**Remote-controlled tracked forestry mulcher**

**Who and why**
- Hire firms rent it by the week to contractors who clear brush and young trees on banks and forest rides. No driver should sit on such ground.
- Hirers are new to it each time. They hit stumps, skip greasing and tow it out of ditches.

**Work**
- Cut at least 1 m wide; mulch stems to 130 mm.
- Push standing stems over with 18.6 kN.
- Raise the cutting head with 160 kg of wood lying on it.
- Travel at 7 km/h on the flat; work on slopes of 25 degrees.
- Run two hours at full load on one filling, at 35 °C in dust and chaff.

**Transport and ground**
- Width at most 1,500 mm.
- With the head down: length at most 4.2 m, height at most 1.6 m.
- At most 2,500 kg fuelled, for a 3.5 t trailer.
- Mean ground pressure at most 35 kPa.
- Lashing and winching with the yards' 4.75 t shackles: 22 mm pin, 32 mm between the jaws.

**Safety and upkeep**
- On a stop command or a lost signal, the cutter is at rest within 5 s and the machine holds still on a slope.
- Stop function to EN ISO 13849, performance level d.
- 12 V supply, to suit the yards' starter packs.
- Daily checks without tools; cutting edges changed in the field with hand tools.

**Business**
- 120 machines a year.
- Works cost at most €28,000; special tooling at most €40,000 in all.
- The maker is a steel fabricator with its own machine shop. Only one of its machines takes a whole welded frame, so each frame gets one set-up there.

---

**What the ground and the trailer allow**

I size the tracks at the mass limit. Two tracks 250 mm wide, with 1,610 mm between idler axles, give 2,500 × 9.81 / (2 × 0.25 × 1.61) = 30.5 kPa. Tracks of 200 mm would give 38 kPa and miss the limit. At 1,500 mm over the tracks, 1,000 mm remains between them for hull, rails and lift arms.

A 25 degree slope asks 2,500 × 9.81 × sin 25° = 10.4 kN, and rolling perhaps 2 kN more. The push of 18.6 kN is therefore the governing case. On the sprocket's pitch radius of 150 mm it takes 1,400 N m a side, or 1,550 with the rolling.

**Power that has to cross two moving joints**

The head lifts through 79 degrees and tilts through 56. A shaft from the engine would need joints that work at those angles, so oil carries the power. A 36 kW diesel drives three closed-loop pumps: one for the rotor and one for each track. Two gear pumps charge the loops and work the cylinders.

Each bought final drive has a 22/11 cc motor, a 25:1 gearbox and a spring-applied brake. In low range it is rated at 1,400 N m and peaks at 1,800, so a full push draws on the peak. In high range 40 l/min turns it at about 140 rpm, and 945 mm of track a turn makes 7.9 km/h.

The engine can't feed everything at full speed. The controller swings the pumps back as the engine droops, so heavy mulching goes at about 1 km/h.

**Tracks that meet stumps**

If the machine teeters on one roller, that roller carries up to 24.5 kN. Its pair of NJ 206 bearings stands 73 kN. All 16 rollers are alike, turned from C45, and packed with grease behind cassette seals, because hirers won't grease them.

In reverse at peak torque each strand pulls 1,800 / 0.150 = 12 kN, and the two load the front idler with about 23.5 kN. The recoil spring holds it with 24.5 kN and yields when a stone enters. That margin of 4% can vanish in the spring's tolerance, and the frame has no room for a larger spring. Before release the track loops' relief pressure in reverse must come down, or each spring's load be measured.

**Lifting the head**

Head and payload weigh about 645 kg, 1.03 m from the pivot: 6.5 kN m, or about 7 with the arms. The cylinders' least lever is 122 mm. One 63/35 cylinder pulls 43 kN at 200 bar, where 57 kN would be needed, so there are two. At 180 bar they give 9.5 kN m less friction. The tilt cylinder has the same bore and rod, which saves spares.

The torque tube lies on the pivot's axis, so the two pivot pins overhang their rails. With the rotor caught at the top of the lift I estimate 80 kN on one pin. The boss's middle is 31 mm from the rail, and a 50 mm pin with its greaseway has a modulus of 12,260 mm³: 80,000 × 31 / 12,260 = 202 MPa. The 42CrMo4 is quenched and tempered to a yield of about 650 MPa.

**A rotor drive inside the track width**

I want the cut close to the tracks' full width, so the head's side stands 625 mm from the middle. A motor in line with the rotor would start there and end 190 mm further out, beyond the 750 mm allowed. So the motor lies inside the head and drives by a banded belt on equal pulleys. The belt lid ends at 741 mm.

The drum is S355 tube, 219 × 8 mm, with 27 teeth at 44 mm pitch on two mirrored helices for balance. Their tips cut 1,186 mm. At 2,470 rpm the 180 mm tip radius moves at 47 m/s. Each tooth hangs on one M16 screw. The hood around the rotor is wear plate.

The push frame is S355 tube with a 10 mm toothed rake. Five ribs lead a load on the rake into the bar under its rear edge.

**Cold air, hot air and oil**

The fan draws through the rear grille and both coolers. A bulkhead and a baffle below it close hood and hull, so that little hot air returns to the coolers. It leaves through the side slots ahead of the bulkhead.

All 45 l/min from the tank returns through the oil cooler. That is about 1.2 kW per kelvin, so the expected 9.5 kW takes a drop of 8 K. The cooler is rated at 12 kW.

The fuel tank lies low in the nose under a sloping cowl. Its pickup stands in a sump near the middle, since a flat tank uncovers a plain pickup on a slope.

**Stopping without a processor**

The stop button, two receiver relays and the coil of one main relay are in series. When one opens, the pumps centre, the track brakes close and the fuel solenoid drops. The rotor motor's valve brakes with 30 cc × 280 bar / 2π = 134 N m. A rotor of 1.7 kg m² at 259 rad/s then stops in 3.3 s, and signal loss adds 0.5 s.

Before release a second main relay must be added, with its contact in series, and a start relay to feed both main coils. Neither is in the model yet. The start relay is to pull in only through a break contact of each main relay, and then hold itself. Its own coil is to be fed through the stop button and receiver relays too, so every stop drops it and every reset checks afresh. The main relays need force-guided contacts: a welded main contact keeps its break contact open, so the next reset starts nothing. All three belong on the relay board, whose parts aren't drawn.

Each function has its own high-side switch as well as a driver for each coil, so one earthed core starts nothing.

**What 120 a year pays for**

Dies for hoods would never pay at 120 sets, so sheet is laser-cut, and folded where the shape asks for it. Teeth and holders come to 3,240 each a year, which carries forging dies. Four idlers a machine justify a sand-casting pattern. Engine, drives, pumps, cylinders and tracks are bought.

The chassis's pin holes are bored in line after welding, in the one set-up available. That removes weld distortion from the pivots.

**Hoses, assembly and service**

Track hoses run along the hull's walls and out through its sides. Head hoses leave through the nose and pass over the torque tube, with slack for both joints.

The chassis is welded and bored first. Lift frame, track gear, engine bay and enclosure follow, and the finished head is pinned on last. The right door opens on the air cleaner and engine filters, the left on the coolant bottle and oil sight glass.

**Check against the brief**

- Width: 1,500 mm as drawn, with no margin, so not shown: any excess in the tracks or welded frames breaks the limit. The track frames must move inward by their tolerance before release.
- Length 3.75 of 4.2 m, height about 1.43 of 1.6 m with the exhaust flap open: met.
- Mass: estimated at 2.0 to 2.2 t dry. Fuel and oil add about 0.06 t, so up to 2.26 of the 2.5 t; not shown until a fuelled machine is weighed.
- Ground pressure: met as a mean, 30.5 of 35 kPa at the mass limit. With the head carried, it peaks higher under the front idlers.
- Cut 1,186 mm against 1,000: met. It is narrower than the tracks, which run on an uncut strip at each side. Stems of 130 mm: to be tested.
- Payload 160 kg: met by the lift with its weight over the rotor, at 7 of 8.9 kN m. The tilt, fully forward, needs 645 × 9.81 × 0.543 = 3.4 of its 3.6 kN m, and wood 0.1 m further out uses up the rest: its cylinder must get a longer lever. Wood lying further forward: to be tested.
- Push 18.6 kN: missed on soft ground. The drives give it, but at 2.2 t the tracks then need a grip of 0.86, which soft ground doesn't offer. Ballast, which the model doesn't have, would still leave 0.76 at the 2.5 t limit, so before release the buyer must say whether the full push is wanted on firm ground only. Even there the grip is to be tested, with and without ballast. With the head tilted fully forward I estimate 310 MPa in the rake against a yield of 355; to be proof-loaded.
- Travel 7.9 km/h against 7: met.
- Slopes: pull met, 12.4 of 18.6 kN; tipping and engine lubrication to be tested.
- Two hours: 36 kW at 250 g/kWh burns 10.7 l/h. About 26 of the 30 litres can be drawn at worst, so 2.4 h; met.
- 35 °C in chaff: to be tested.
- Shackles: they fit the three 20 mm lugs with 32 mm holes. The lugs' strength under a sideways pull is to be tested. For towing, a hand pump frees the track brakes and bypass screws open the loops.
- Stop: 3.8 s by calculation, to be tested, as is the track brakes' hold on a slope. The receiver is rated PL d; the whole chain is still to be assessed. It can't reach PL d with the model's single main relay, since one welded contact would keep the pumps live: missed until two are in series, and both are checked for welding at each reset.
- 12 V: met by battery, starter and controls alike.
- Daily checks: met for coolant, hydraulic oil and air cleaner, behind two hand-opened doors. The reach to the engine's dipstick is to be tried, and greasing takes a gun. Pins and rotor bearings have still to be shown to last a week's hire without it. Tooth change in the field: to be tried.
- Works cost and special tooling: not costed; quotes must be set against the €28,000 and €40,000 before release. Die-free sheet, one roller, one cylinder bore and bought drives serve them.

Other trade-offs: no prop holds the raised head, so work under it needs stands. Hirers will reach under it without them, so safe work there is missed: before release the machine must be given a mechanical prop that holds both lift and tilt, proved under load. The cylinders carry the head by pulling, so a sleeve over a rod would hold nothing. Links or pins that take the lift's 7 kN m and the tilt's 3.4, their seats, and their room beside the hoses have still to be worked out. The model doesn't have this prop. The roof has no lifting eyes, so a crane needs slings under the tracks.

design.py (build123d, millimetres) builds the pieces and their assembly, and ends with product, the parts list, where each made piece names the folder of its shop programs. Its other words: bodies: what moves as one, the first standing still; joins: how the copies of a body hold; joints: a tree, each at 0 in the pose drawn; stops: copies that meet at the end of a range; loops: pins that close a linkage; couples: gears, screws, belts and cables; rolls: how it runs on the floor; springs: their two ends; cables: drawn only; order: each copy with the way it comes from, and how far; show: about six seconds of the product at work; along: threaded on before the wire is fixed; yearly: how many are made in a year; spec: the ratings, loads, sizes and flows of such a product; drives: what moves each axis; tools: tool points with their payload. Part 1 of 6:

FILE: design.py
"""Remote-controlled tracked forestry mulcher. X points forward, Y to the left, Z up."""

from functools import cache
from math import acos, atan2, cos, degrees, dist, pi, radians, sin, tan

from build123d import *


SIDES = (-1, 1)  # right, left
CLEAR = {3: 3.2, 5: 5.5, 6: 6.6, 8: 9, 10: 11, 12: 13.5, 14: 16, 16: 17.5, 20: 22}  # clearance holes
HEX = {5: (8, 3.5), 6: (10, 4), 8: (13, 5.3), 10: (16, 6.4), 12: (18, 7.5), 14: (21, 8.8), 16: (24, 10), 20: (30, 12.5)}  # flats, head
seat_play = 0.1  # of a spigot in its seat
weld_play = 0.3  # of a tube or boss in the hole that it is welded into
slip_play = 0.3  # a side, of an axle or carrier between jig-welded plates, which its bolts draw in
PITCH = {3: 0.5, 5: 0.8, 6: 1, 8: 1.25, 10: 1.5, 12: 1.75, 14: 2, 16: 2, 20: 2.5}
LOCK_WASHERS = {10: (21, 2.5), 12: (19.5, 2), 16: (25.4, 3.4)}  # wedge pairs: outside, thickness
WASHERS = {6: (6.4, 12, 1.6), 16: (17, 30, 3)}  # ISO 7089, as shims: bore, outside, thickness
weld_nut_h, sleeve_d, sleeve_hole = 8, 10, 10.2  # M10 nuts in plate, M6 sleeves in thin tube
gasket_t, gasket_fitted, seal_washer_t = 2.5, 2, 1

# Tracks, 250 x 52.5 x 86, and their wheels
track_y, track_width, track_pitch, track_links = 625, 250, 52.5, 86
track_carcass, track_lug, track_cord, track_horn = 27, 18, 13, 20
sprocket_at, sprocket_teeth, sprocket_t, sprocket_tip_r = (-115, 420), 18, 25, 160
sprocket_pitch_r = sprocket_teeth * track_pitch / (2 * pi)
sprocket_root_r = sprocket_pitch_r - track_cord
idler_r, idler_rim, idler_web, idler_hub_d = 110, 25, 16, 86
roller_r, roller_waist_r, roller_waist = 55, 33, 72
roller_chamfer = 5  # of the flanges' inner edges, which clear the recoil spring wherever it lies on its tube
wheel_width, wheel_bore = 140, 52
bearing_d, bearing_outside, bearing_width, bearing_y = 30, 62, 16, 43  # NJ 206: a pair bears 73 kN standing
raceway_d, end_float = 37.5, 0.2  # each outer ring floats so far on its inner ring
seal_bore, seal_width, seal_grip, cap_d, cap_t, cap_gap = 40, 10, 0.3, 68, 3, 0.5  # the hubs are packed with grease for life
bearing_grip, journal_grip = 0.02, 0.01  # of the turning outer ring in its N7 seat, and the inner ring on its k5 journal
axle_shoulder_d, axle_screw, axle_seat_t, yoke_seat_t = 36, 12, 10, 5
rail_z = track_carcass + track_lug
rear_idler_at, front_idler_at = (20, rail_z + idler_r), (1630, rail_z + idler_r)
roller_sink = 1  # into the rubber, under the machine's weight
roller_pitch, tie_d = 262, 25  # the row of bolts along the frame holds rollers and ties by turns
bottom_rollers = [(260 + roller_pitch * k, rail_z + roller_r - roller_sink) for k in range(5)]
frame_ties = [(x + roller_pitch / 2, z) for x, z in bottom_rollers]
top_rollers = [(220, 490), (680, 447), (1185, 395)]

# Track frames
frame_inside, frame_t, frame_x, frame_z, frame_nose_r = 180, 8, (-65, 1650), (70, 255), 45  # the nose clears the track by 8 with the idler let down
frame_top_x, frame_top_z, frame_top_t = (-10, 1625), 250, 6
idler_windows = [(130, 50), (1485, 90)]  # end and width; the track's guide horns, 68 across, run through the front one
frame_ears, ear_r = [(215, 267), (665, 267), (1125, 267)], 18
cover_size, cover_t, cover_z, cover_screws = (110, 66), 6, 192, 80
carrier_t, carrier_at, carrier_slope, carrier_notch = 6, (220, 483), -5.6, 124
carrier_nose = ((1255, 348), (1432, 258))
pin_window = (200, 70)
bracket_t = 8
drive_plate_t, drive_plate_front, drive_plate_bottom = 16, 180, 135
drive_plate_in = frame_inside / 2 - drive_plate_t
drive_spigot, drive_circle, hub_d, hub_circle, drive_bolts = 165, 192, 170, 196, 8
gusset_x, gusset_t = 56, 8
yoke_t, yoke_inside, yoke_z, yoke_back, yoke_sink_d = 12, 154, (120, 243), 1495, 27
carrier_width = frame_inside - 2 * slip_play
axle_length, yoke_axle_length = carrier_width - 2 * slip_play, yoke_inside - 2 * slip_play
guide_t, guide_x, tension_z, bulkhead_x, bulkhead_t, recoil = 10, (1455, 1640), 192, 750, 20, 30
let_down, take_up = 40, 20  # grease sets the idler so far back to fit the track, and forward as it wears
spring_wire, spring_outer, spring_coils, spring_fitted, spring_free = 20, 100, 20, 530, 685  # 24.5 kN holds the idler out, against 23.5 at peak torque in reverse
tie_rod = 200  # long enough for its nut to draw the free spring down

# Chassis
tub_y, tub_t, tub_x, tub_bottom, nose_x, nose_top = 290, 8, (-316, 1452), 145, 935, 550
belly_t, belly_z = 6, 152
guards_x, guard_size, guard_t, guard_screws = (70, 630), 300, 5, 264
guard_bar_width, guard_bar_t = 24, 12
cross_x, cross_z, cross_section = (300, 960, 1320), 200, (100, 80, 6)
covers_x = cross_x[::2]
deck_z, deck_t, deck_bay_x = 610, 8, 630
wing_gussets_x = (-150, 180, 540, 820)
rail_y, rail_t, rail_doubler_t = 423, 20, 25
tab_size, tab_t, tab_hole_z = 40, 6, 22
travel_hole, travel_hole_size, nose_hose_z = (-92, 420), (146, 130), 480
lift_hose_xs, lift_hose_z = (1140, 1048), 436  # cap side, rod side
lift_hole = [(1050, 442, 26), (1162, 432, 38)]  # the hoses sweep it as the cylinder swings
pilot_hose_d, leak_hose_d, lift_hose_d, travel_hose_d, rotor_hose_d = 10, 13, 14, 19, 28
HOSE_NUTS, spanner_room = {16: 28, 19: 32, 28: 54}, 26  # the nut of a made-up hose passes its grommet
rotor_port_pitch, travel_port_pitch = (HOSE_NUTS[d] + spanner_room for d in (rotor_hose_d, travel_hose_d))
nose_hoses = [(-232, rotor_hose_d), (-152, rotor_hose_d), (-85, 16), (100, 16), (160, 16)]  # place and size
belly_tail, belly_fold, tub_baffle_t = (-275, 300), (-95, belly_z), 4
tow_eye_r, tow_hole_d, tow_lug_t = 38, 32, 20  # three towing and lashing eyes, for 4.75 t shackles
nose_eye_at, nose_lug_y, tail_eye_at, tail_lug_foot = (1600, cross_z), 330, (100, -45), 130  # the rear eye is placed along the belly's tail and under it

# Enclosure: each hood's rear end, crease, half width, front end and half width there
skin_t, roof_z, roof_r, hood_bottom, hood_skirt_z = 3, 1340, 12, deck_z - deck_t, 565
HOODS = {"rear": (-315, -130, 460, -100, 441), "cooler": (-99, 100, 440, 143, 426), "engine": (144, 557, 425, 675, 390.5)}
front_hood_x, front_hood_y, front_hood_bottom = (719, 928), 390, 430
vent_height, vent_pitch, vent_top, vent_rows = 12, 30, 1265, 20
VENTS = {"rear": ((-260, -194), 43), "cooler": ((-55, 50), 65), "engine": ((177,), 39)}
door_vents_x, door_vent_rows = [237 + 59 * k for k in range(5)], 3
front_vents_x, front_vent_width, front_vent_top, front_vent_rows = (784, 873), 44, 990, 17
ROOF_SCREWS = {"rear": (-240, -165), "cooler": (-60, 60), "engine": (200, 500)}
SIDE_SCREWS = {"rear": (-225,), "cooler": (0,), "engine": (200, 500), "front": (742,)}
grip_notch_x, grip_notch_z, corner_bolt_x = (-20, 85), 614, 908  # in the cooler hood's skirt; at the front hood's edge
door_x, door_z, door_gap, door_stop_t = (232, 532), (690, 1140), 2, 8
door_stop_size, buffer_d, buffer_proud, buffers_at = (36, 300), 8, 1, [(-8, s * 110) for s in SIDES]
hinges_z, hinge_lift, lock_at = (773, 1057), 7, (494, 915)
cooler_latches_z, front_latches_z = (710, 1220), (710, 1250)
isolator_at, isolator_thread, stop_button_at = (780, 1135), 40, (790, 1285)
grille_x, grille_y, grille_bottom, grille_flange = -320, 457, 255, 30
grille_slot, grille_pitch, grille_count, grille_mid_z = (220, 32), (260, 65), (3, 14), 787.5
grille_screws_z, lamp_at = (657, 1280), (-230, 1280)
post, post_wall, post_y, posts_x, foot_t = 40, 3, 367, (-297, 697), 6
frame_top = roof_z - skin_t
foot_screws = (40, 80)
cowl_path, cowl_bottom = [(1455, 525), (1455, 600), (1350, 803), (930, 1050)], 470
cowl_vents_x, cowl_vent_width, cowl_vent_top, cowl_vent_rows = [1035 + 75 * k for k in range(5)], 40, 785, 8
cowl_screws_x, cowl_screw_z, cowl_screw_y = (985, 1150), 537, 230
beacon_at, antenna_at, tail_pipe_at = (300, 300), (420, 290), (600, 130)
ledge_x, ledge_size, hatch_x, hatch_size, hatch_hole, hatch_screws = 785, (36, 12), 815, 180, 146, 160

# Lift frame, drawn with the head on the ground, about its pivot
pivot_at, lift_angle = (1690, 300), 60
arm_y, arm_t, knee_at, tip_at, tilt_foot_at = 390, 25, (365, 195), (495, 15), (85, 75)
torque_tube_d, torque_tube_wall, torque_tube_half = 100, 8, rail_y - 1
cheek_t, cheek_stub_at, stub_section = 15, (445, 168), (60, 60, 5)
pin_d, pin_bore, pin_span, pin_head, pin_slot = 35, 35.1, 130, 12, 5
fork, eye_width, eye_d, lug_t = 90, 86, 70, 20
tub_boss_d, pivot_boss_d = 80, torque_tube_d - 2 * torque_tube_wall - weld_play
bush_d, bush_length, bush_grip, bush_bore = 42, 38, 0.08, 35.1  # pressing takes 0.07 off the bore
keeper_t, keeper_slot, keeper_screws = 6, 6.3, ((-18, 27), (18, 27))
pivot_pin_d, pivot_bush_d, pivot_bush_length, pivot_boss_length = 50, 58, 28, 60  # the pivot pins overhang the rails, so they are thick and their bosses short
pivot_bush_bore, pivot_keeper_shift = pivot_pin_d + bush_bore - pin_d, (pivot_pin_d - pin_d) / 2
lift_foot_at, lift_y = (1030, 335), arm_y - fork / 2
long_pin_span = rail_y + rail_t - tub_y + tub_t
barrel_d, bore_d, rod_d = 76, 63, 35
lift_closed, lift_stroke, tilt_closed, tilt_stroke = 670, 375, 515, 175
bore_start, piston_length, stop_tube_bore, oilway_d = 60, 40, 45, 8
cap_port, cap_block = (48, 62), (24, 36, 76)  # along the barrel and above its axis; length, width and top
lift_port, lift_block, lift_bands = (500, 85), (40, 36, 100), (290, 340, 390, 440)
tilt_port, tilt_block, tilt_inlet_pitch, tilt_pipe_d = (310, cap_port[1]), (90, 44, 80), 50, 12

# Head, drawn on the ground, about its rotor
rotor_at = (1025, -105)
head_pin_at, tilt_eye_at, head_bar_at = (tip_at[0] - rotor_at[0], tip_at[1] - rotor_at[1]), (-405, 400), (-455, 212)
head_y, head_side_t, head_wall_t = 610, 15, 6
hood_r, hood_facets, hood_skirt, hood_lip = 200, (180, 143, 106, 69), -140, 95
top_normal, lip_t = hood_facets[-1], 15
top_n = hood_r + head_wall_t + lip_t
back_wall_path = [(-hood_r - head_wall_t, -20), (-400, -20), (-400, 180), (-310, 267)]
top_rear_s, top_flange_s = -288, -225
ribs_y, rib_t, tilt_rib_t = (-203, 203), 8, 10
rib_ear_at, rib_ear_r, rib_ear_hole, rib_ear_s = (12, top_n + 24), 22, 20, (-150, 38)
panel_s, panel_width, panel_pitch, panel_screws_s, panel_screws_y = (-276, 28), 396, 406, (-252, 14), (-125, 125)
case_corners = [(-180, 342), (-285, 324), (-403, 152), (-117, -96), (124, -97), (227, -14), (226, 80)]
case_depth, case_t, case_r = 113, 4, 24
case_tabs = [(2, 0.74), (3, 0.87), (5, 0.5), (6, 0.35), (6, 0.85)]  # wall, and how far along it
case_feet = [(2, 0.88), (4, 0.5), (6, 0.2), (6, 0.7)]
case_nipple, grease_port_r, grease_port_z = (6, 0.4), 66, 21  # of the line to the rotor's bearing
skid_path, skid_t, skid_width = [(-371, -82), (-280, -190), (190, -190), (245, -140), (250, -67)], 8, 60
skid_screws = [(-215, -120), (-95, -135), (130, -135)]
chain_rod_at, chain_links, chain_pitch, chains = (215, 140), 2, 40, 30  # a chain ends 10 short of the teeth, however it hangs
chain_rod_d, chain_rod_length, chain_rod_thread, hanger_t = 12, 1290, 25, 6  # with a hanger after every second chain it bears 20 kN
flap_t, flap_fitted, flap_z, flap_bar_width, flap_bar_t = 8, 7, (-188, -100), 40, 6
flap_screws = [(190 * k, flap_z[1] - flap_bar_width / 2) for k in range(-3, 4)]
push_section, push_bar_at, push_bar_section = (60, 40, 5), (325, 592), stub_section
push_half = head_y - WASHERS[16][2]  # shims take up the rest between the head's sides
stay_at, stay_angle, stay_length = (-68, 320), 33, 385
leg_at, leg_angle, leg_length, push_overhang = (152, 233), 42, 445, 30
horn_t, rake_t, rake_x, rake_tooth, rake_teeth = 12, 10, (300, 490), 55, 17
rake_pitch, rake_rib_t, rake_rib_step = 2 * push_half / rake_teeth, 8, 3  # a rib stands under every third tooth
cutter_t, cutter_screws_y = 12, (-480, -120, 120, 480)
head_hoses, drain_elbow_y = [(-290, 55), (-255, 125)], -15  # the rotor's hoses enter near the head's pins
drum_d, drum_wall, drum_half, disc_t, discs_y = 219, 8, 606, 20, (510, 590)
disc_vent_d, disc_vents = 8.5, [(s * 70, 0) for s in SIDES]  # for welding; the outer ones are then welded shut
wrap_ring_t, wrap_gap, wrap_ring_width = 12, 3, 24
teeth, tooth_pitch, tooth_turn, tooth_width, holder_width = 27, 44, 134.2, 44, 40
tooth_bolt_z, holder_top, holder_seat, holder_counterbore, tooth_t, forge_draft = 136, 160, 42, 26, 34, 5
tooth_foot, tooth_heel = 112, 10  # the heel is cut back at 45 degrees, 3 clear of the 8 mm fillet along the holder's front
stub_d, stub_grip, collar_d, collar_t, journal_d, pulley_seat_d, stub_y = 60, 0.09, 70, 8, 50, 45, 498
unit_pilot, unit_spigot, unit_circle, unit_bolt, unit_flange, unit_ring = 110, 12, 138, 14, 14, (-9, 42)
rotor_slot, side_bottom, filler_play = stub_d + 4, -165, 0.5  # the stubs go up a slot in each of the head's sides
pot_d, pot_wall, pot_lid_d = 177.8, 5, 190  # the tube of the idle bearing's cover and of the fuel sump
shield_size, shield_t, shield_depth, shield_lid_t, shield_screws, nipple_hole = 196, 6, 44, 8, 160, 12
motor_at, motor_plate_t, motor_spigot, motor_screws, motor_shaft_d = (-236, 185), 15, 120, 146, 25
motor_angle = degrees(atan2(-motor_at[1], -motor_at[0]))
motor_slots, jack_x = [(x, s * y) for x, y in ((0, 102), (115, 52)) for s in SIDES], 127  # beside and between the belt's strands
belt_slack, belt_take_up = 35, 22  # the motor slides so far in to fit the belt, and out to tighten it
pulley_d, pulley_width, pulley_y, groove_pitch, groove_width, groove_depth = 160, 63, 669, 19, 16, 17  # SPB and XPB
KEYS = {pulley_seat_d: (14, 9, 5.5), motor_shaft_d: (8, 7, 4)}  # DIN 6885 width, height, depth in the shaft
key_length, key_play, pulley_hub, pulley_recess_d = 40, 0.3, 49, 70

engine_at, fan_z, belt_x = (600, 0, 480), 280, -572
engine_feet, engine_foot_z, mount_h = [(x, y) for x in (-450, -50) for y in (-225, 225)], -100, 50
alternator_at, crank_pulley_d, fan_pulley_d, alternator_pulley_d = (165, 165), 130, 110, 70
housing_d, housing_pilot, housing_circle = 356, 314.3, 333.4  # SAE 5
pump_plate_t, pump_pilot, pump_screws, pump_shaft_out, pump_spline = 20, 101.6, 146, 41, 30  # SAE B
coupling_d, coupling_circle, coupling_bolts, flywheel_x, flywheel_recess = 241.3, 222.25, 8, -30.2, 12.7  # SAE J620, size 7.5
silencer_at, stay_x, stay_t = (-250, 165, 430), -105, 6
stay_feet, stay_heads = [(20, 285), (65, 285)], [(112, 510), (148, 510)]
throttle_at, speed_sender_at, glow_plugs = (-490, -170, 140), (-55, 0, 184), [(x, -72) for x in (-400, -295, -190)]
bulkhead_at_x, fan_hole_d, bulkhead_gap = -78, 436, 4
radiator_screws = [(y, z) for y in (-257, 257) for z in (640, 940)]
radiator_stubs, cooler_ports = [(-150, 1020), (170, 520)], [(310, 720), (310, 860)]
bulkhead_feet, bulkhead_foot, bulkhead_gusset_y = [(x, s * 355) for x in (-103, -175) for s in SIDES], 115, 373
fan_guard_screws = 245
cleaner_x, cleaner_at, cleaner_plate_t, air_hose_d = 285, (-170, 1050), 6, 50
cleaner_screws, cleaner_ports = [(y, cleaner_at[1]) for y in (-240, -120)], [(50, -140, 115), (50, 120, 115)]  # inlet, outlet
bottle_at, bottle_screws = (450, 360), [(s * 68, 0) for s in SIDES]
tank_t, tank_base_t, tank_top_t = 3, 5, 6
oil_tank_at, oil_tank_size = (822, 140), (180, 460, 610)
oil_tank_screws, suction_at = [(-112, y) for y in (-200, 0, 170)] + [(60, -246)], (-30, 10)
return_filter_at, oil_filler_at, oil_riser_h, baffle_y, baffle_h = (0, 130), (0, -120), 100, 70, 430
oil_drain_at, gauge_at = (-45, 195), (90, 520)  # the glass shows 41 litres
boss_thread, boss_d, boss_h = 27, 42, 16
fuel_tank_at, fuel_tank_size = (1220, 0), (420, 450, 155)
fuel_tank_screws, fuel_filler_at, fuel_sender_at = [(x, y) for x in (-260, 100) for y in (-245, 245)], (50, 190), (10, 0)
sump_at, sump_depth, sump_mouth, pickup_gap = (-50, 0), 50, 164, 8  # 1.1 litres round the pickup; on a 30 degree bank it draws all but 4 of the tank's 30
neck_thread, neck_d, neck_bore, neck_h, neck_collar, neck_relief, riser_h = 48, 54, 40, 40, 20, 4, 410
shelf_x, shelf_z, shelf_t, shelf_screws_x = (1005, 1225), 580, 6, (1025, 1205)
work_valve_at, hose_drop_y = (1120, 0), 225
work_valve_screws = [(x, y) for x in (-20, 85) for y in (-72, 72)]
battery_at, battery_size, strap_t, strap_screws = (808, -251), (175, 242, 190), 3, 103  # L2 case
strap_width, strap_r, strap_end, battery_play, pad_t, pad_fitted = 30, 3, strap_screws + 10, 0.5, 6, 4
stand_x, stand_t, box_at, box_size, lid_h = 690, 8, (-200, 1020), (280, 240, 70), 12
stand_screws, relays_at = [(645, y) for y in (-315, -200, -85)], [(-120, 735), (-165, 735)]  # starter, glow plugs
box_screws = [(x, y) for x in (-125, 125) for y in (-105, 105)]
board_size, board_r, board_t, board_holes, board_z = (180, 90), 3, 1.6, (170, 80), 12
controller_at, relay_board_at, receiver_at = (-38, 50), (-38, -48), (92, 20)
glands_x = [36 * k - 90 for k in range(6)]
RAILS = {  # each has its own high-side switch
    "throttle": ("throttle",), "travel": ("right forward", "right reverse", "left forward", "left reverse"), "rotor": ("rotor",),
    "arms": ("lift", "lower", "float"), "tilt": ("tilt up", "tilt down"), "pilot": ("brake release", "high range"),
}
COILS = [coil for coils in RAILS.values() for coil in coils]
SENDERS = ("coolant", "engine oil", "oil temperature", "charge pressure", "fuel level", "engine speed")
CONTROLLER_PLUGS = {
    **{name: (12 * k - 74, -26) for k, name in enumerate(COILS)},
    **{name: (13 * k + 2, 38) for k, name in enumerate(SENDERS)},
    **{"power": (-68, 36), "link": (-22, 38), "receiver": (74, 10)},
}
RELAY_PLUGS = {
    **{"lamp": (-58, -36), "horn": (-44, -36), "beacon": (74, 8), "plus": (-20, -35), "minus": (-12.8, -35), "radio": (-44, 36)},
    **{"starter": (34, -36), "fuel": (48, -36), "glow": (62, -36), "stop": (-28, 36), "power": (58, 36), "link": (14, -20)},
}


# ---------------------------------------------------------------- sketching


def polar(r, angle, about=(0, 0)):
    return (about[0] + r * cos(radians(angle)), about[1] + r * sin(radians(angle)))


def turned(point, angle, about=(0, 0)):
    """A point of a frame that stands at about, turned by angle."""
    return polar(point[1], angle + 90, polar(point[0], angle, about))


def heading(a, b):
    return degrees(atan2(b[1] - a[1], b[0] - a[0]))


def ring_of(circle, count, start=0):
    return [polar(circle / 2, start + k * 360 / count) for k in range(count)]


def closed(runs):
    """A wire of arcs (start, middle, end) and corners (point,), joined by straight lines."""
    edges = []
    for run, following in zip(runs, runs[1:] + runs[:1]):
        if len(run) == 3:
            edges.append(Edge.make_three_point_arc(*run))
        if (Vector(run[-1]) - Vector(following[0])).length > 1e-6:
            edges.append(Edge.make_line(run[-1], following[0]))
    return Wire(edges)


def fill(wire, mode):
    face = Face(wire)
    add(face if face.normal_at().Z > 0 else -face, mode=mode)


def outline(corners, mode=Mode.ADD):
    """A polygon of corners (x, y) or (x, y, radius)."""
    runs = []
    for k, corner in enumerate(corners):
        here = Vector(corner[:2])
        if len(corner) < 3 or not corner[2]:
            runs.append((here,))
            continue
        back, on = ((Vector(corners[(k + step) % len(corners)][:2]) - here).normalized() for step in (-1, 1))
        half, r = acos(back.dot(on)) / 2, corner[2]
        runs.append((here + back * (r / tan(half)), here + (back + on).normalized() * (r / sin(half) - r), here + on * (r / tan(half))))
    fill(closed(runs), mode)


def taut(wheels, grow=0):
    """A band drawn anticlockwise round circles (x, y, r); a negative r lies outside the band."""
    wheels = [(x, y, r + grow) for x, y, r in wheels]
    normals = [heading(a, b) - degrees(acos((a[2] - b[2]) / dist(a[:2], b[:2]))) for a, b in zip(wheels, wheels[1:] + wheels[:1])]
    runs = []
    for k, (x, y, r) in enumerate(wheels):
        start, sweep = normals[k - 1], (normals[k] - normals[k - 1]) % 360 - 360 * (r < 0)
        runs.append(tuple(polar(r, start + sweep * part, (x, y)) for part in ((0, 0.5, 1) if r else (0,))))
    return closed(runs)


def lobes(wheels, grow=0, mode=Mode.ADD):
    fill(taut(wheels, grow), mode)


def beside(path, t, loop=False):
    """The path shifted t to its left, with mitred corners, and which way it turns at each."""
    points, out = [Vector(p) for p in path], []
    ways = [(b - a).normalized() for a, b in zip(points, points[1:] + points[:loop])]
    for k, point in enumerate(points):
        a, b = (ways[k - 1], ways[k]) if loop else (ways[max(k - 1, 0)], ways[min(k, len(ways) - 1)])
        corner = point + Vector(-a.Y - b.Y, a.X + b.X) * (t / (1 + a.dot(b)))
        out.append((corner.X, corner.Y, a.cross(b).Z))
    return out


def folded(path, t, r):
    """The section of a folded sheet: the metal lies left of the path, and r is the inside radius."""
    near, far = [], []
    for point, (x, y, turn) in zip(path, beside(path, t)):
        near.append((*point, 0 if abs(turn) < 1e-6 else r + t * (turn > 0)))
        far.append((x, y, 0 if abs(turn) < 1e-6 else r + t * (turn < 0)))
    outline(near + far[::-1])


def holes(places, d, mode=Mode.SUBTRACT):
    with Locations(*places):
        Circle(d / 2, mode=mode)


def windows(places, width, height, r, mode=Mode.SUBTRACT):
    with Locations(*places):
        RectangleRounded(width, height, r, mode=mode)


def vents(columns, width, top, rows, mode=Mode.SUBTRACT):
    with Locations(*[(x, top - k * vent_pitch) for x in columns for k in range(rows)]):
        SlotOverall(width, vent_height, mode=mode)


def box_section(width, height, wall):
    RectangleRounded(width, height, 2 * wall)
    RectangleRounded(width - 2 * wall, height - 2 * wall, wall, mode=Mode.SUBTRACT)


def keeper_holes(pin, turn):
    return [turned(p, turn, pin) for p in keeper_screws]


def pin_hole(pin, turn):
    """A line-bored pin hole, with the threads of its keeper."""
    holes([pin], pin_bore)
    holes(keeper_holes(pin, turn), 8)


def rod(a, b, d, mode=Mode.ADD):
    way = Vector(b) - Vector(a)
    add(Solid.make_cylinder(d / 2, way.length, Plane(a, z_dir=way)), mode=mode)


def block(x, y, z, r=0, axis=Axis.Z, mode=Mode.ADD):
    solid = Solid.make_box(x[1] - x[0], y[1] - y[0], z[1] - z[0], Plane((x[0], y[0], z[0])))
    add(solid.fillet(r, solid.edges().filter_by(axis)) if r else solid, mode=mode)


def side_view(y):
    """The plane at y on which a sketch's axes are X and Z; it faces to the right."""
    return Plane.XZ.offset(-y)


def mirrored(half):
    """A lathe profile (r, z) from its upper half."""
    return half + [(p[0], -p[1], *p[2:]) for p in half[::-1]]


def blind_thread(d, depth, end):
    """The profile of a tapped hole in a shaft's end, from the drill's point to the mouth."""
    core, floor = round(d - PITCH[d], 1) / 2, end - depth - 4 * PITCH[d]
    return [(0, floor - core * tan(radians(20))), (core, floor), (core, end - depth), (d / 2, end - depth), (d / 2, end)]


# ---------------------------------------------------------------- tracks and wheels

track_wheels = [
    (*sprocket_at, sprocket_root_r),
    (*rear_idler_at, idler_r),
    (*front_idler_at, idler_r),
    *[(*at, roller_r) for at in top_rollers[::-1]],
]
sprocket_phase = 167  # where a tooth stands in the middle of its hole


@cache
def make_track():
    cord = taut(track_wheels, track_cord)
    first = cord.param_at_point(polar(sprocket_pitch_r, sprocket_phase, sprocket_at))

    def links(shift):
        spots = [(first + (k + shift) / track_links) % 1 for k in range(track_links)]
        return [Location(cord.position_at(s), heading((0, 0), tuple(cord.tangent_at(s)))) for s in spots]

    back, tread, horn, half = track_cord - track_carcass, track_cord - rail_z, track_cord + track_horn, track_width / 2
    with BuildPart() as track:
        with BuildSketch(Plane.XZ):
            lobes(track_wheels, track_carcass)
            lobes(track_wheels, mode=Mode.SUBTRACT)
        extrude(amount=half, both=True)
        for mode, shift, section, lanes in (
            (Mode.ADD, 0.5, [(-17, back + 4), (-12, tread), (12, tread), (17, back + 4)], [(-half, -20), (20, half)]),  # tread lugs
            (Mode.ADD, 0.5, [(-12, track_cord - 3), (12, track_cord - 3), (5, horn), (-5, horn)], [(-34, -15), (15, 34)]),  # guide horns
            (Mode.SUBTRACT, 0, [(-14, back - 3), (14, back - 3), (14, track_cord + 3), (-14, track_cord + 3)], [(-14, 14)]),  # sprocket holes
        ):
            face = Face(Wire.make_polygon(section))
            add([Solid.extrude(side_view(a).location * at * face, (0, b - a, 0)) for a, b in lanes for at in links(shift)], mode=mode, clean=False)
    return track.part


@cache
def make_sprocket():
    foot = sprocket_root_r - 3
    with BuildPart() as sprocket:
        with BuildSketch() as rim:
            Circle(sprocket_root_r)
            with PolarLocations(0, sprocket_teeth):
                outline([(foot, -11.5), (sprocket_tip_r, -5, 3), (sprocket_tip_r, 5, 3), (foot, 11.5)])
            fillet([v for v in rim.vertices() if abs(Vector(v).length - sprocket_root_r) < 0.01 and abs(v.Y) > 1], 3)
            holes([(0, 0)], hub_d + seat_play)
            holes(ring_of(hub_circle, drive_bolts), CLEAR[12])
        extrude(amount=sprocket_t / 2, both=True)
    return sprocket.part


def bearing_seats():
    """The upper half of a wheel's bore: a shoulder for the outer ring, the seat of ring and seal, and its lead-in."""
    r, end, shoulder = (bearing_outside - bearing_grip) / 2, wheel_width / 2, bearing_y - end_float
    return [(wheel_bore / 2, shoulder), (r, shoulder), (r, end - 1), (r + 1, end)]


@cache
def make_roller():
    end, waist = wheel_width / 2, roller_waist / 2
    with BuildPart() as roller:
        with BuildSketch(Plane.XZ):
            outline(mirrored(bearing_seats() + [(roller_r - 2, end), (roller_r, end - 2), (roller_r, waist + roller_chamfer), (roller_r - roller_chamfer, waist), (roller_waist_r, waist)]))
        revolve(axis=Axis.Z)
    return roller.part


def idler_flank():
    """The upper half of the idler's cast faces, with their draft."""
    hub, rim, web = idler_hub_d / 2, idler_rim / 2, idler_web / 2
    return [(hub, wheel_width / 2), (hub + 3, web, 8), (idler_r - 26, web, 4), (idler_r - 20, rim)]


@cache
def make_idler():
    with BuildPart() as idler:
        with BuildSketch(Plane.XZ):
            outline(mirrored(bearing_seats() + idler_flank() + [(idler_r - 2, idler_rim / 2), (idler_r, idler_rim / 2 - 2)]))
        revolve(axis=Axis.Z)
    return idler.part


axle_thread = 26


def axle(length):
    end, r = length / 2, (bearing_d + journal_grip) / 2
    with BuildPart() as part:
        with BuildSketch(Plane.XZ):
            outline(mirrored(blind_thread(axle_screw, axle_thread, end) + [(r - 1, end), (r, end - 1), (r, bearing_y), (axle_shoulder_d / 2, bearing_y)]))
        revolve(axis=Axis.Z)
    return part.part


@cache
def make_axle():
    return axle(axle_length)


@cache
def make_yoke_axle():
    return axle(yoke_axle_length)


@cache
def make_frame_tie():
    """Holds the frame's sides apart between two rollers."""
    end, r = axle_length / 2, tie_d / 2
    with BuildPart() as tie:
        with BuildSketch(Plane.XZ):
            outline(mirrored(blind_thread(axle_screw, axle_thread, end) + [(r - 1, end), (r, end - 1)]))
        revolve(axis=Axis.Z)
    return tie.part


cap_y = bearing_y + bearing_width
cap_sleeve = wheel_width / 2 + cap_gap - cap_y


def dirt_cap(span, neck):
    """Its sleeve bears on the inner ring and carries the seal; its flange keeps stones and wire off the seal."""
    length, bore, sleeve, flange = span / 2 - cap_y, bearing_d / 2 + 0.05, seal_bore / 2, cap_d / 2
    end = [(flange, cap_sleeve + cap_t), (sleeve, cap_sleeve + cap_t), (sleeve, length - 1), (sleeve - 1, length)] if neck else [(flange, length - 0.5), (flange - 0.5, length)]
    with BuildPart() as part:
        with BuildSketch(Plane.XZ):
            outline([(bore + 0.5, 0), (sleeve - 1.5, 0), (sleeve, 2.5), (sleeve, cap_sleeve), (flange, cap_sleeve), *end, (bore, length), (bore, 0.5)])
        revolve(axis=Axis.Z)
    return part.part


@cache
def make_dirt_cap():
    return dirt_cap(axle_length, True)


@cache
def make_yoke_cap():
    return dirt_cap(yoke_axle_length, False)


def saddle(at, d):
    """A notch, open downward, in which an axle's end bears."""
    lobes([(*at, d / 2 + seat_play), (at[0], at[1] - d, d / 2 + 6)], mode=Mode.SUBTRACT)


def axle_seat(d, t):
    """Takes the wheel's load off the axle's bolt."""
    half = d / 2 + 15
    with BuildPart() as seat:
        with BuildSketch(Plane.XZ):
            outline([(-half, -10, 4), (half, -10, 4), (half, half, 15), (-half, half, 15)])
            saddle((0, 0), d)
        extrude(amount=t / 2, both=True)
    return seat.part


@cache
def make_axle_seat():
    return axle_seat(seal_bore, axle_seat_t)


@cache
def make_yoke_seat():
    return axle_seat(cap_d, yoke_seat_t)


# ---------------------------------------------------------------- track frames

cover_screw_places = [(x + s * cover_screws / 2, cover_z) for x in covers_x for s in SIDES]


def frame_side_outline():
    (rear, front), (bottom, top) = frame_x, frame_z
    outline([(rear, bottom, 85), (front, bottom, 40), (front, top, frame_nose_r), (rear, top, 85)])
    for x, z in frame_ears:
        lobes([(x - 32, top - 4, 0), (x + 32, top - 4, 0), (x, z, ear_r)])
    holes(frame_ears, CLEAR[10])
    holes([rear_idler_at, *bottom_rollers, *frame_ties], CLEAR[axle_screw])


@cache
def make_outer_frame_side():
    with BuildPart() as side:
        with BuildSketch(Plane.XZ):
            frame_side_outline()
            windows([(x, cover_z) for x in covers_x], 50, 40, 10)
            holes(cover_screw_places, 8)
        extrude(amount=frame_t / 2, both=True)
    return side.part


@cache
def make_inner_frame_side():
    with BuildPart() as side:
        with BuildSketch(Plane.XZ):
            frame_side_outline()
            holes([(x, cross_z) for x in cross_x], 10)  # vents of the cross tubes
        extrude(amount=frame_t / 2, both=True)
    return side.part


@cache
def make_frame_top():
    """Notched at +Y for the drive plate, and turned over for the left frame."""
    rear, front = frame_top_x
    with BuildPart() as top:
        with BuildSketch():
            half, notch = frame_inside / 2, drive_plate_front + weld_play
            outline([(rear, -half), (front, -half), (front, half), (notch, half), (notch, drive_plate_in), (rear, drive_plate_in)])
            for end, (edge, width) in zip(frame_top_x, idler_windows):
                windows([(end, 0)], 2 * abs(edge - end), width, 10)
        extrude(amount=frame_top_t / 2, both=True)
    return top.part


@cache
def make_access_cover():
    w, h = cover_size[0] / 2, cover_size[1] / 2
    with BuildPart() as cover:
        with BuildSketch():
            outline([(-w, -h, 4), (w, -h, 4), (w, h, 26), (-w, h, 26)])
            holes([(s * cover_screws / 2, 0) for s in SIDES], CLEAR[8])
        extrude(amount=cover_t)
    return cover.part


def carrier_half(inner):
    """Half of the channel that carries the top rollers. An inner half clears the drive plate, and has a window through which the lift cylinder's pin is drawn."""
    def at(along, up):
        return turned((along, up), carrier_slope, carrier_at)

    half, rear = carrier_width / 2, -178
    notches = [dist(top_rollers[0], roller) for roller in top_rollers]
    web_end = notches[-1] - carrier_notch / 2
    section = Plane((carrier_at[0], 0, carrier_at[1]), x_dir=(0, 1, 0), z_dir=(cos(radians(carrier_slope)), 0, sin(radians(carrier_slope))))
    with BuildPart() as carrier:
        with BuildSketch(section.offset(-220)):
            folded([(0, 0), (-half, 0), (-half, -300)], carrier_t, 8)
        extrude(amount=1500)
        with BuildSketch(Plane.XZ):
            toe = carrier_nose[1][0] + 14
            heel = [(drive_plate_front + 10, 378), (drive_plate_front + 10, frame_top_z)] if inner else [(40, frame_top_z)]
            outline([*heel, (toe, frame_top_z), (toe, frame_top_z + 8), at(1035, -22), at(web_end, -22), at(web_end, 5), at(rear, 5), at(rear, -25)])
            with Locations(*[Location(at(along, 0), carrier_slope) for along in notches[:-1]]):
                RectangleRounded(carrier_notch, 44, 4, mode=Mode.SUBTRACT)
            holes(frame_ears, CLEAR[10])
            if inner:
                windows([(lift_foot_at[0] - 70, lift_foot_at[1] - 14)], *pin_window, 12)
        extrude(amount=frame_inside, both=True, mode=Mode.INTERSECT)
    return carrier.part


def other_hand(part):
    with BuildPart() as other:
        add(part)
        mirror(about=Plane.XZ, mode=Mode.REPLACE)
    return other.part


@cache
def make_right_carrier():
    return carrier_half(False)


@cache
def make_left_carrier():
    return other_hand(make_right_carrier())


@cache
def make_left_inner_carrier():
    return carrier_half(True)


@cache
def make_right_inner_carrier():
    return other_hand(make_left_inner_carrier())


@cache
def make_carrier_nose():
    with BuildPart() as nose:
        with BuildSketch():
            Rectangle(round(dist(*carrier_nose)), carrier_width - 2 * carrier_t, align=(Align.MIN, Align.CENTER))
        extrude(amount=-carrier_t)
    return nose.part


@cache
def make_roller_bracket():
    with BuildPart() as bracket:
        with BuildSketch(Plane.XZ):
            lobes([(0, 8, 26), (-58, -30, 8), (0, -58, 14), (58, -30, 8)])
            holes([(0, 0)], CLEAR[axle_screw])
        extrude(amount=bracket_t / 2, both=True)
    return bracket.part


drive_screw_places = [(sprocket_at[0] + x, sprocket_at[1] + z) for x, z in ring_of(drive_circle, drive_bolts, 22.5)]


@cache
def make_drive_plate():
    """Runs down through the frame's top and is lap-welded to the inner side; it also seats the rear idler's axle."""
    with BuildPart() as plate:
        with BuildSketch(Plane.XZ):
            low = drive_plate_bottom + 15
            lobes([(*sprocket_at, 120), (-30, low, 15), (drive_plate_front - 15, low, 15), (drive_plate_front - 30, 350, 30)])
            saddle(rear_idler_at, seal_bore)
            holes([sprocket_at], drive_spigot + seat_play)
            holes(drive_screw_places, CLEAR[12])
        extrude(amount=drive_plate_t / 2, both=True)
    return plate.part


@cache
def make_drive_gusset():
    out = carrier_t + 2 - frame_inside / 2
    with BuildPart() as gusset:
        with BuildSketch(Plane.YZ):
            outline([(out, 0), (-24, 0), (-24, 30, 8), (24, 30, 8), (24, 0), (drive_plate_in, 0), (drive_plate_in, 215), (out, 215, 10)])
        extrude(amount=gusset_t / 2, both=True)
    return gusset.part


@cache
def make_spring_bulkhead():
    with BuildPart() as bulkhead:
        with BuildSketch(Plane.YZ):
            top = frame_top_z - frame_top_t - tension_z
            half = [(20, -top, 5), (36, -32, 5), (frame_inside / 2, -32), (frame_inside / 2, top)]  # cut away over a roller
            outline(half + [(-p[0], *p[1:]) for p in half[::-1]])
            holes([(0, 0)], CLEAR[20])
        extrude(amount=bulkhead_t)
    return bulkhead.part


@cache
def make_yoke_guide():
    with BuildPart() as guide:
        with BuildSketch(Plane.XZ):
            rear, front = guide_x
            outline([(rear, -25), (front, -25), (front, 0, 3), (rear, 0)])
        extrude(amount=guide_t / 2, both=True)
    return guide.part


def yoke_blank():
    """The yoke as it is folded, without the axle's holes."""
    half, back, front = yoke_inside / 2 + yoke_t, yoke_back - front_idler_at[0], 30
    with BuildPart() as yoke:
        with BuildSketch(Plane.XY.offset(yoke_z[0] - front_idler_at[1])):
            folded([(front, half), (back, half), (back, -half), (front, -half)], yoke_t, 20)
        extrude(amount=yoke_z[1] - yoke_z[0])
        with BuildSketch(Plane.YZ.offset(back)):
            holes([(0, tension_z - front_idler_at[1])], CLEAR[16], Mode.ADD)
        extrude(amount=yoke_t, mode=Mode.SUBTRACT)
    return yoke.part


@cache
def make_yoke():
    half = yoke_inside / 2 + yoke_t
    with BuildPart() as yoke:
        add(yoke_blank())
        with Locations(side_view(-half), -side_view(half)):
            CounterSinkHole(CLEAR[axle_screw] / 2, yoke_sink_d / 2, depth=yoke_t + 1, counter_sink_angle=90)
    return yoke.part


@cache
def make_recoil_spring():
    """Preset, like any track spring; at the tensioner's stop it bears 29.4 kN, or 750 MPa as a static spring (EN 13906-1)."""
    with BuildPart() as spring:
        with BuildSketch():
            Circle(spring_outer / 2)
            holes([(0, 0)], spring_outer - 2 * spring_wire)
        extrude(amount=spring_fitted)
    return spring.part


tensioner_length, ram_foot, ram_d, ram_bore = yoke_back - bulkhead_x - bulkhead_t, 14, 36, 40
ram_piston = (spring_fitted + 30 + let_down, spring_fitted + 60 + let_down)


@cache
def make_tensioner():
    """Grease cylinder with the spring's seat, stop tube and tie rod; z = 0 is the spring's fixed end."""
    seat, end = spring_fitted, tensioner_length - ram_foot - let_down
    with BuildPart() as unit:
        with BuildSketch(Plane.XZ):
            outline([(0, -tie_rod), (10, -tie_rod), (10, recoil), (28, recoil), (28, seat), (spring_outer / 2 - 2, seat), (spring_outer / 2 - 2, seat + 12), (28, seat + 12), (28, end), (0, end)])
        revolve(axis=Axis.Z)
        rod((0, 0, seat + 22), (0, 48, seat + 22), 14)  # grease valve, behind the front access cover
        rod((0, 0, ram_piston[0] - let_down), (0, 0, ram_piston[1] + take_up), ram_bore, Mode.SUBTRACT)
        rod((0, 0, ram_piston[1]), (0, 0, end), ram_d + 0.1, Mode.SUBTRACT)
    return unit.part


@cache
def make_tensioner_ram():
    end = tensioner_length
    with BuildPart() as ram:
        rod((0, 0, ram_piston[0]), (0, 0, ram_piston[1]), ram_bore - 0.1)
        rod((0, 0, ram_piston[1]), (0, 0, end), ram_d)
        rod((0, 0, end - ram_foot), (0, 0, end), 90)
        rod((0, 0, end - 32), (0, 0, end), 16, Mode.SUBTRACT)
    return ram.part


hub_flange, drive_port_face = sprocket_t / 2 + 18, 225
# Staggered, so that the nuts stand 18 apart and each hose leaves at its own height: leak oil, forward, reverse, brake release, high range
drive_ports = [(-22, -44, leak_hose_d), (26, -22, travel_hose_d), (-26, 2, travel_hose_d), (26, 26, pilot_hose_d), (-14, 46, pilot_hose_d)]


@cache
def make_final_drive():
    """Motor, valve block and frame flange; z points inboard from the middle of the track."""
    with BuildPart() as case:
        with BuildSketch(Plane.XZ):
            seat, spigot = drive_plate_in, drive_spigot / 2
            outline([(0, -60), (49.95, -60), (49.95, hub_flange + 0.5), (100, hub_flange + 0.5), (107, hub_flange + 3), (107, seat), (spigot, seat), (spigot, seat + 18), (75, seat + 26), (70, 170, 6), (0, 170)])
        revolve(axis=Axis.Z)
        block((-45, 45), (-55, 55), (165, 210), 10)
        for x, y, d in drive_ports:
            rod((x, y, 210), (x, y, drive_port_face), d + 3)
        for x, y in ring_of(drive_circle, drive_bolts, 22.5):
            rod((x, y, drive_plate_in - 24), (x, y, drive_plate_in), 12, Mode.SUBTRACT)
    return case.part


@cache
def make_final_drive_hub():
    with BuildPart() as hub:
        with BuildSketch(Plane.XZ):
            r, seat = hub_d / 2, sprocket_t / 2
            outline([(0, -97), (r - 14, -97), (r - 14, -100), (r - 3, -100), (r - 1, -97), (r - 1, -seat - 4), (r, -seat - 2), (r, seat), (111, seat), (111, hub_flange), (50, hub_flange), (50, -60.5), (0, -60.5)])
        revolve(axis=Axis.Z)
        for x, y in [(0, 0), (0, 48), (0, -48)]:
            rod((x, y, -101), (x, y, -96), 20)
        for x, y in ring_of(hub_circle, drive_bolts):
            rod((x, y, sprocket_t / 2), (x, y, hub_flange), 12, Mode.SUBTRACT)
    return hub.part


# ---------------------------------------------------------------- chassis

tub_inside = tub_y - tub_t
shelf_screw_z = shelf_z - 65


def cross_tube_holes(places):
    windows([(x, cross_z) for x in places], cross_section[0] + weld_play, cross_section[1] + weld_play, 2 * cross_section[2])


@cache
def make_tub_side():
    (rear, front), top = tub_x, deck_z - deck_t
    with BuildPart() as side:
        with BuildSketch(Plane.XZ):
            outline([(rear, 295, 20), (-100, tub_bottom, 20), (front, tub_bottom), (front, nose_top), (nose_x, nose_top, 10), (nose_x, top), (rear, top)])
            cross_tube_holes(cross_x)
            holes([lift_foot_at], pin_d + 2)
            windows([travel_hole], *travel_hole_size, 25)
            lobes(lift_hole, mode=Mode.SUBTRACT)
            holes([(x, cowl_screw_z) for x in cowl_screws_x] + [(x, shelf_screw_z) for x in shelf_screws_x], 6)
        extrude(amount=tub_t / 2, both=True)
    return side.part


guard_screw_places = [(x + a * guard_screws / 2, b * guard_screws / 2) for x in guards_x for a in SIDES for b in SIDES]


@cache
def make_belly():
    front = tub_x[1]
    with BuildPart() as belly:
        with BuildSketch(Plane.XZ):
            folded([belly_tail, belly_fold, (front, belly_z), (front, nose_top)], belly_t, 8)
        extrude(amount=tub_inside, both=True)
        with BuildSketch(Plane.XY.offset(belly_z)):
            windows([(x, 0) for x in guards_x], guard_size - 70, guard_size - 70, 30, Mode.ADD)
            holes(guard_screw_places, CLEAR[10], Mode.ADD)
            holes(on_tank(fuel_tank_at, [sump_at]), boss_d + 16, Mode.ADD)
        extrude(amount=belly_t, mode=Mode.SUBTRACT)
        with BuildSketch(Plane.YZ.offset(front)):
            for y, d in nose_hoses:
                holes([(y, nose_hose_z)], HOSE_NUTS[d] + 12, Mode.ADD)
            holes([(s * cowl_screw_y, cowl_screw_z) for s in SIDES], 6, Mode.ADD)
        extrude(amount=-belly_t, mode=Mode.SUBTRACT)
    return belly.part


@cache
def make_tub_baffle():
    """Closes the tub under the cooler bulkhead; water drains past its corners."""
    floor, top = belly_z + belly_t, belly_tail[1] + 5
    with BuildPart() as baffle:
        with BuildSketch(Plane.YZ):
            half = [(tub_inside - 15, floor), (tub_inside, floor + 15), (tub_inside, top)]
            outline(half + [(-y, z) for y, z in half[::-1]])
        extrude(amount=tub_baffle_t)
    return baffle.part

@cache
def make_belly_guard():
    with BuildPart() as guard:
        with BuildSketch():
            RectangleRounded(guard_size, guard_size, 18)
            with GridLocations(guard_screws, guard_screws, 2, 2):
                Circle(CLEAR[10] / 2, mode=Mode.SUBTRACT)
            holes([(0, 0)], 25)
        extrude(amount=-guard_t)
    return guard.part


@cache
def make_guard_bar():
    """Stiffens the edge of a hatch in the belly, and holds the threads of its guard."""
    with BuildPart() as bar:
        with BuildSketch():
            RectangleRounded(guard_bar_width, guard_size, 4)
            holes([(0, s * guard_screws / 2) for s in SIDES], 10)
        extrude(amount=guard_bar_t)
    return bar.part


def box_tube(section, length):
    """A sawn length of box tube along Y, about its middle."""
    with BuildPart() as tube:
        with BuildSketch(Plane.XZ):
            box_section(*section)
        extrude(amount=length / 2, both=True)
    return tube.part


cross_length = 2 * (track_y - frame_t) - frame_inside


@cache
def make_cross_tube():
    with BuildPart() as tube:
        add(box_tube(cross_section, cross_length))
        with BuildSketch():
            holes({(0, y) for _, y in fuel_tank_screws}, 6, Mode.ADD)
        extrude(amount=cross_section[1], mode=Mode.SUBTRACT)
    return tube.part


nose_tube_x = tub_x[1] + cross_section[0] / 2


@cache
def make_nose_tube():
    return box_tube(cross_section, 2 * rail_y)


@cache
def make_nose_lug():
    """A towing and lashing eye, forked over the nose tube."""
    half, front = cross_section[1] / 2 + 14, cross_section[0] / 2
    with BuildPart() as lug:
        with BuildSketch(Plane.XZ):
            lobes([(*nose_eye_at, tow_eye_r), *[(nose_tube_x + x, cross_z + s * (half - 6), 6) for x, s in ((front, 1), (6, 1), (6, -1), (front, -1))]])
            windows([(nose_tube_x, cross_z)], *cross_section[:2], 2 * cross_section[2])
            holes([nose_eye_at], tow_hole_d)
        extrude(amount=tow_lug_t / 2, both=True)
    return lug.part


@cache
def make_tail_lug():
    """The rear towing and lashing eye; z = 0 lies on the belly's tail."""
    half, eye = tail_lug_foot / 2, (0, tail_eye_at[1])
    with BuildPart() as lug:
        with BuildSketch(Plane.XZ):
            lobes([(half, 0, 0), (-half, 0, 0), (*eye, tow_eye_r)])
            holes([eye], tow_hole_d)
        extrude(amount=tow_lug_t / 2, both=True)
    return lug.part


@cache
def make_tail_tube():
    """Lies in the tub behind the tail lug, and leads its pull into the tub's sides."""
    return box_tube(stub_section, 2 * tub_inside)


@cache
def make_rail():
    """Ties the lift pivot to the foot of the lift cylinder."""
    with BuildPart() as rail:
        with BuildSketch(Plane.XZ):
            lobes([(905, tub_bottom + 10, 15), (1555, tub_bottom + 10, 15), (*pivot_at, 66), (1400, 590, -300), (*lift_foot_at, 52), (905, 250, 15)])
            cross_tube_holes(cross_x[1:])
            windows([(1140, 215)], 180, 80, 35)
            holes([(nose_tube_x, cross_z)], 20)
            holes([pivot_at], pivot_pin_d)
            pin_hole(lift_foot_at, 180)
        extrude(amount=rail_t / 2, both=True)
    return rail.part


@cache
def make_rail_doubler():
    with BuildPart() as doubler:
        with BuildSketch(Plane.XZ):
            Circle(54)
            holes([(0, 0)], pivot_pin_d)
            holes(keeper_holes((0, pivot_keeper_shift), 0), 8)
        extrude(amount=rail_doubler_t / 2, both=True)
    return doubler.part


def boss(d, bore, length):
    with BuildPart() as part:
        with BuildSketch(Plane.XZ):
            outline([(bore / 2 + 1, 0), (d / 2 - 1, 0), (d / 2, 1), (d / 2, length - 1), (d / 2 - 1, length), (bore / 2 + 1, length), (bore / 2, length - 1), (bore / 2, 1)])
        revolve(axis=Axis.Z)
    return part.part


@cache
def make_tub_boss():
    return boss(tub_boss_d, pin_bore, arm_y - fork - tub_y)


@cache
def make_rail_boss():
    return boss(eye_d, pin_bore, rail_y - arm_y)


def hood_half(name):
    return front_hood_y if name == "front" else HOODS[name][2]


def on_tank(at, places):
    return [(at[0] + x, at[1] + y) for x, y in places]


foot_screw_places = [(x - way * step, s * post_y) for x, way in zip(posts_x, SIDES) for s in SIDES for step in foot_screws]
strap_screw_places = [(battery_at[0] + s * strap_screws, battery_at[1]) for s in SIDES]


@cache
def make_deck():
    rear, bay, front = grille_x + skin_t + 0.5, tub_inside, front_hood_x[1]
    edge = [(rear, grille_y - 9), (rear + grille_flange, grille_y - 9), (rear + grille_flange, grille_y)]
    for (_, crease, half, end, _), following in zip(HOODS.values(), ("cooler", "engine", "front")):
        edge += [(crease - 6, half - skin_t), (end - 12, hood_half(following) - skin_t)]
    edge = [(rear, bay)] + edge + [(front, front_hood_y - skin_t)]
    with BuildPart() as deck:
        with BuildSketch():
            outline([(deck_bay_x, bay, 20)] + edge + [(x, -y) for x, y in edge[::-1]] + [(deck_bay_x, -bay, 20)])
            holes(on_tank(oil_tank_at, [suction_at]), 115)
            holes(on_tank(oil_tank_at, [oil_drain_at]), boss_d + 16)
            holes(foot_screw_places + bulkhead_feet + stand_screws + strap_screw_places + on_tank(oil_tank_at, oil_tank_screws) + on_tank(bottle_at, bottle_screws), 8)
        extrude(amount=-deck_t)
    return deck.part


@cache
def make_wing_gusset():
    with BuildPart() as gusset:
        with BuildSketch(Plane.YZ):
            outline([(0, -10), (10, 0), (90, 0), (90, -12), (12, -90), (0, -90)])
        extrude(amount=tab_t / 2, both=True)
    return gusset.part


def weld_tab(hole):
    with BuildPart() as tab:
        with BuildSketch():
            outline([(-tab_size / 2, 0), (tab_size / 2, 0), (tab_size / 2, tab_size, 12), (-tab_size / 2, tab_size, 12)])
            holes([(0, tab_hole_z)], hole)
        extrude(amount=-tab_t)
    return tab.part


@cache
def make_hood_tab():
    return weld_tab(6)


mount_z, bracket_sheet = engine_at[2] + engine_foot_z - mount_h, 12


@cache
def make_engine_bracket():
    reach = tub_inside - engine_feet[1][1]
    with BuildPart() as bracket:
        with BuildSketch(Plane.YZ):
            folded([(reach, -95), (reach, 0), (-45, 0)], bracket_sheet, 21)
        extrude(amount=45, both=True)
        with BuildSketch():
            Circle(6)
        extrude(amount=-bracket_sheet, mode=Mode.SUBTRACT)
    return bracket.part


# ---------------------------------------------------------------- enclosure

side_screw_z, corner_bolt_at = deck_z + tab_hole_z, (corner_bolt_x, hood_bottom - tab_hole_z)
door_mid = (sum(door_x) / 2, sum(door_z) / 2)
door_size = (door_x[1] - door_x[0], door_z[1] - door_z[0])
door_y = HOODS["engine"][2]
hatch_at, hatch_screw_places = (hatch_x, oil_tank_at[1] + return_filter_at[1]), [(a * hatch_screws / 2, b * hatch_screws / 2) for a in SIDES for b in SIDES]


def hood(name):
    """A U of sheet whose sides crease inward to the next hood."""
    rear, crease, half, front, narrow = HOODS[name]
    shoulder, slant = roof_z - roof_r - skin_t, heading((crease, -half), (front, -narrow))
    bottom = hood_bottom if name == "rear" else hood_skirt_z
    with BuildPart() as part:
        with BuildSketch(Plane.YZ.offset(rear)):
            folded([(half, bottom), (half, roof_z), (-half, roof_z), (-half, bottom)], skin_t, roof_r)
        extrude(amount=crease - rear - 8)
        with BuildSketch(Plane.XY.offset(bottom)):
            folded([(crease - 12, -half), (crease, -half), (front, -narrow)], skin_t, skin_t)
            mirror(about=Plane.XZ)
        extrude(amount=shoulder - 3 - bottom)
        with BuildSketch(Plane.XY.offset(shoulder - 3)):
            folded([polar(14, slant, (crease, -half)), (front, -narrow)], skin_t, skin_t)
            mirror(about=Plane.XZ)
        extrude(amount=roof_r + 2)
        with BuildSketch(Plane.XY.offset(roof_z)):
            flat = half - roof_r - skin_t - 3
            outline([(crease - 12, -flat), (crease + 4, -flat), (front, -min(flat, narrow)), (front, min(flat, narrow)), (crease + 4, flat), (crease - 12, flat)])
        extrude(amount=-skin_t)
        with BuildSketch(Plane.XZ):
            vents(*VENTS[name], vent_top, vent_rows, Mode.ADD)
            holes([(x, side_screw_z) for x in SIDE_SCREWS[name]], CLEAR[6], Mode.ADD)
            if name == "cooler":
                windows([(sum(grip_notch_x) / 2, bottom)], grip_notch_x[1] - grip_notch_x[0], 2 * (grip_notch_z - bottom), 8, Mode.ADD)
            if name == "engine":
                vents(door_vents_x, VENTS[name][1], vent_top, door_vent_rows, Mode.ADD)
                windows([door_mid], *door_size, 8, Mode.ADD)
        extrude(amount=half, both=True, mode=Mode.SUBTRACT)
        with BuildSketch(Plane.XY.offset(roof_z)):
            holes([(x, s * post_y) for x in ROOF_SCREWS[name] for s in SIDES], CLEAR[6], Mode.ADD)
            if name == "engine":
                holes(on_tank(tail_pipe_at, [(0, 14)]), 100, Mode.ADD)
                holes([beacon_at, antenna_at], 20.5, Mode.ADD)
        extrude(amount=-skin_t, mode=Mode.SUBTRACT)
    return part.part


@cache
def make_rear_hood():
    return hood("rear")


@cache
def make_cooler_hood():
    return hood("cooler")


@cache
def make_engine_hood():
    return hood("engine")


@cache
def make_front_hood():
    half = front_hood_y
    with BuildPart() as part:
        with BuildSketch(Plane.YZ.offset(front_hood_x[0])):
            folded([(half, front_hood_bottom), (half, roof_z), (-half, roof_z), (-half, front_hood_bottom)], skin_t, roof_r)
        extrude(amount=front_hood_x[1] - front_hood_x[0])
        with BuildSketch(Plane.XZ):
            vents(front_vents_x, front_vent_width, front_vent_top, front_vent_rows, Mode.ADD)
            holes([(x, side_screw_z) for x in SIDE_SCREWS["front"]] + [corner_bolt_at], CLEAR[6], Mode.ADD)
        extrude(amount=half, both=True, mode=Mode.SUBTRACT)
        with BuildSketch(Plane.XZ):
            holes([isolator_at], isolator_thread + 0.5, Mode.ADD)
        extrude(amount=half, mode=Mode.SUBTRACT)
        with BuildSketch(Plane.XZ):
            holes([stop_button_at], 22.5, Mode.ADD)
        extrude(amount=-half, mode=Mode.SUBTRACT)
        with BuildSketch(Plane.XY.offset(roof_z)):  # oil filler and return filter
            holes(on_tank(oil_tank_at, [oil_filler_at]), 70, Mode.ADD)
            windows([hatch_at], hatch_hole, hatch_hole, 20, Mode.ADD)
            holes(on_tank(hatch_at, hatch_screw_places), 5, Mode.ADD)
        extrude(amount=-skin_t, mode=Mode.SUBTRACT)
    return part.part


@cache
def make_filter_hatch():
    with BuildPart() as hatch:
        with BuildSketch():
            RectangleRounded(hatch_size, hatch_size, 10)
            holes(hatch_screw_places, CLEAR[5])
        extrude(amount=skin_t)
    return hatch.part


@cache
def make_hood_ledge():
    """The front hood stands on the deck on two of these and its wall."""
    with BuildPart() as ledge:
        with BuildSketch(Plane.XZ):
            RectangleRounded(*ledge_size, 2, align=(Align.CENTER, Align.MIN))
        extrude(amount=tab_t / 2, both=True)
    return ledge.part


def inside_hood(half, bottom):
    top = roof_z - skin_t
    outline([(-half, bottom), (half, bottom), (half, top, roof_r), (-half, top, roof_r)])


@cache
def make_front_wall():
    with BuildPart() as wall:
        with BuildSketch(Plane.YZ):
            inside_hood(front_hood_y - skin_t, deck_z)
        extrude(amount=-skin_t)
    return wall.part


@cache
def make_grille():
    (length, height), top = grille_slot, roof_z - skin_t - 1
    with BuildPart() as grille:
        with BuildSketch(Plane.XY.offset(grille_bottom)):
            folded([(grille_flange, grille_y), (0, grille_y), (0, -grille_y), (grille_flange, -grille_y)], skin_t, skin_t)
        extrude(amount=top - roof_r - 2 - grille_bottom)
        with BuildSketch(Plane.YZ):
            w = grille_y - 9
            outline([(-w, top - 20), (w, top - 20), (w, top, 8), (-w, top, 8)])
        extrude(amount=skin_t)
        with BuildSketch(Plane.YZ):
            with Locations((0, grille_mid_z)), GridLocations(*grille_pitch, *grille_count):
                tip, side = length / 2, length / 2 - height
                outline([(-tip, 0, 3), (-side, -height / 2), (side, -height / 2), (tip, 0, 3), (side, height / 2), (-side, height / 2)])
            holes([(s * post_y, z) for s in SIDES for z in grille_screws_z], CLEAR[6], Mode.ADD)
            holes([lamp_at], 20.5, Mode.ADD)
        extrude(amount=skin_t, mode=Mode.SUBTRACT)
    return grille.part


cowl_front = [(cowl_path[0][0], cowl_bottom)] + cowl_path[1:]


@cache
def make_cowl_side():
    with BuildPart() as side:
        with BuildSketch(Plane.XZ):
            foot, knee, brow, top = cowl_front
            outline([(top[0], cowl_bottom), foot, (*knee, roof_r + skin_t), (*brow, roof_r + skin_t), top])
            for k, x in enumerate(cowl_vents_x):
                vents([x], cowl_vent_width, cowl_vent_top - k * vent_pitch, cowl_vent_rows - k)
            holes([(x, cowl_screw_z) for x in cowl_screws_x], CLEAR[6])
        extrude(amount=skin_t / 2, both=True)
    return side.part


fuel_filler_place = on_tank(fuel_tank_at, [fuel_filler_at])[0]


@cache
def make_cowl_top():
    (x0, z0), (x1, z1) = cowl_path[2:]
    x, y = fuel_filler_place
    slope = Plane((x, y, z0 + (z1 - z0) * (x - x0) / (x1 - x0)), z_dir=(z1 - z0, 0, x0 - x1))
    with BuildPart() as top:
        with BuildSketch(Plane.XZ):
            folded(cowl_path, skin_t, roof_r)
        extrude(amount=tub_y, both=True)
        with BuildSketch(slope):
            Circle(45)  # fuel filler
        extrude(amount=10, both=True, mode=Mode.SUBTRACT)
        with BuildSketch(Plane.YZ.offset(cowl_path[0][0])):
            holes([(s * cowl_screw_y, cowl_screw_z) for s in SIDES], CLEAR[6], Mode.ADD)
        extrude(amount=-skin_t, mode=Mode.SUBTRACT)
    return top.part


post_height, hoop_width, roof_rail_length = frame_top - deck_z - foot_t, 2 * post_y + post, posts_x[1] - posts_x[0] - post
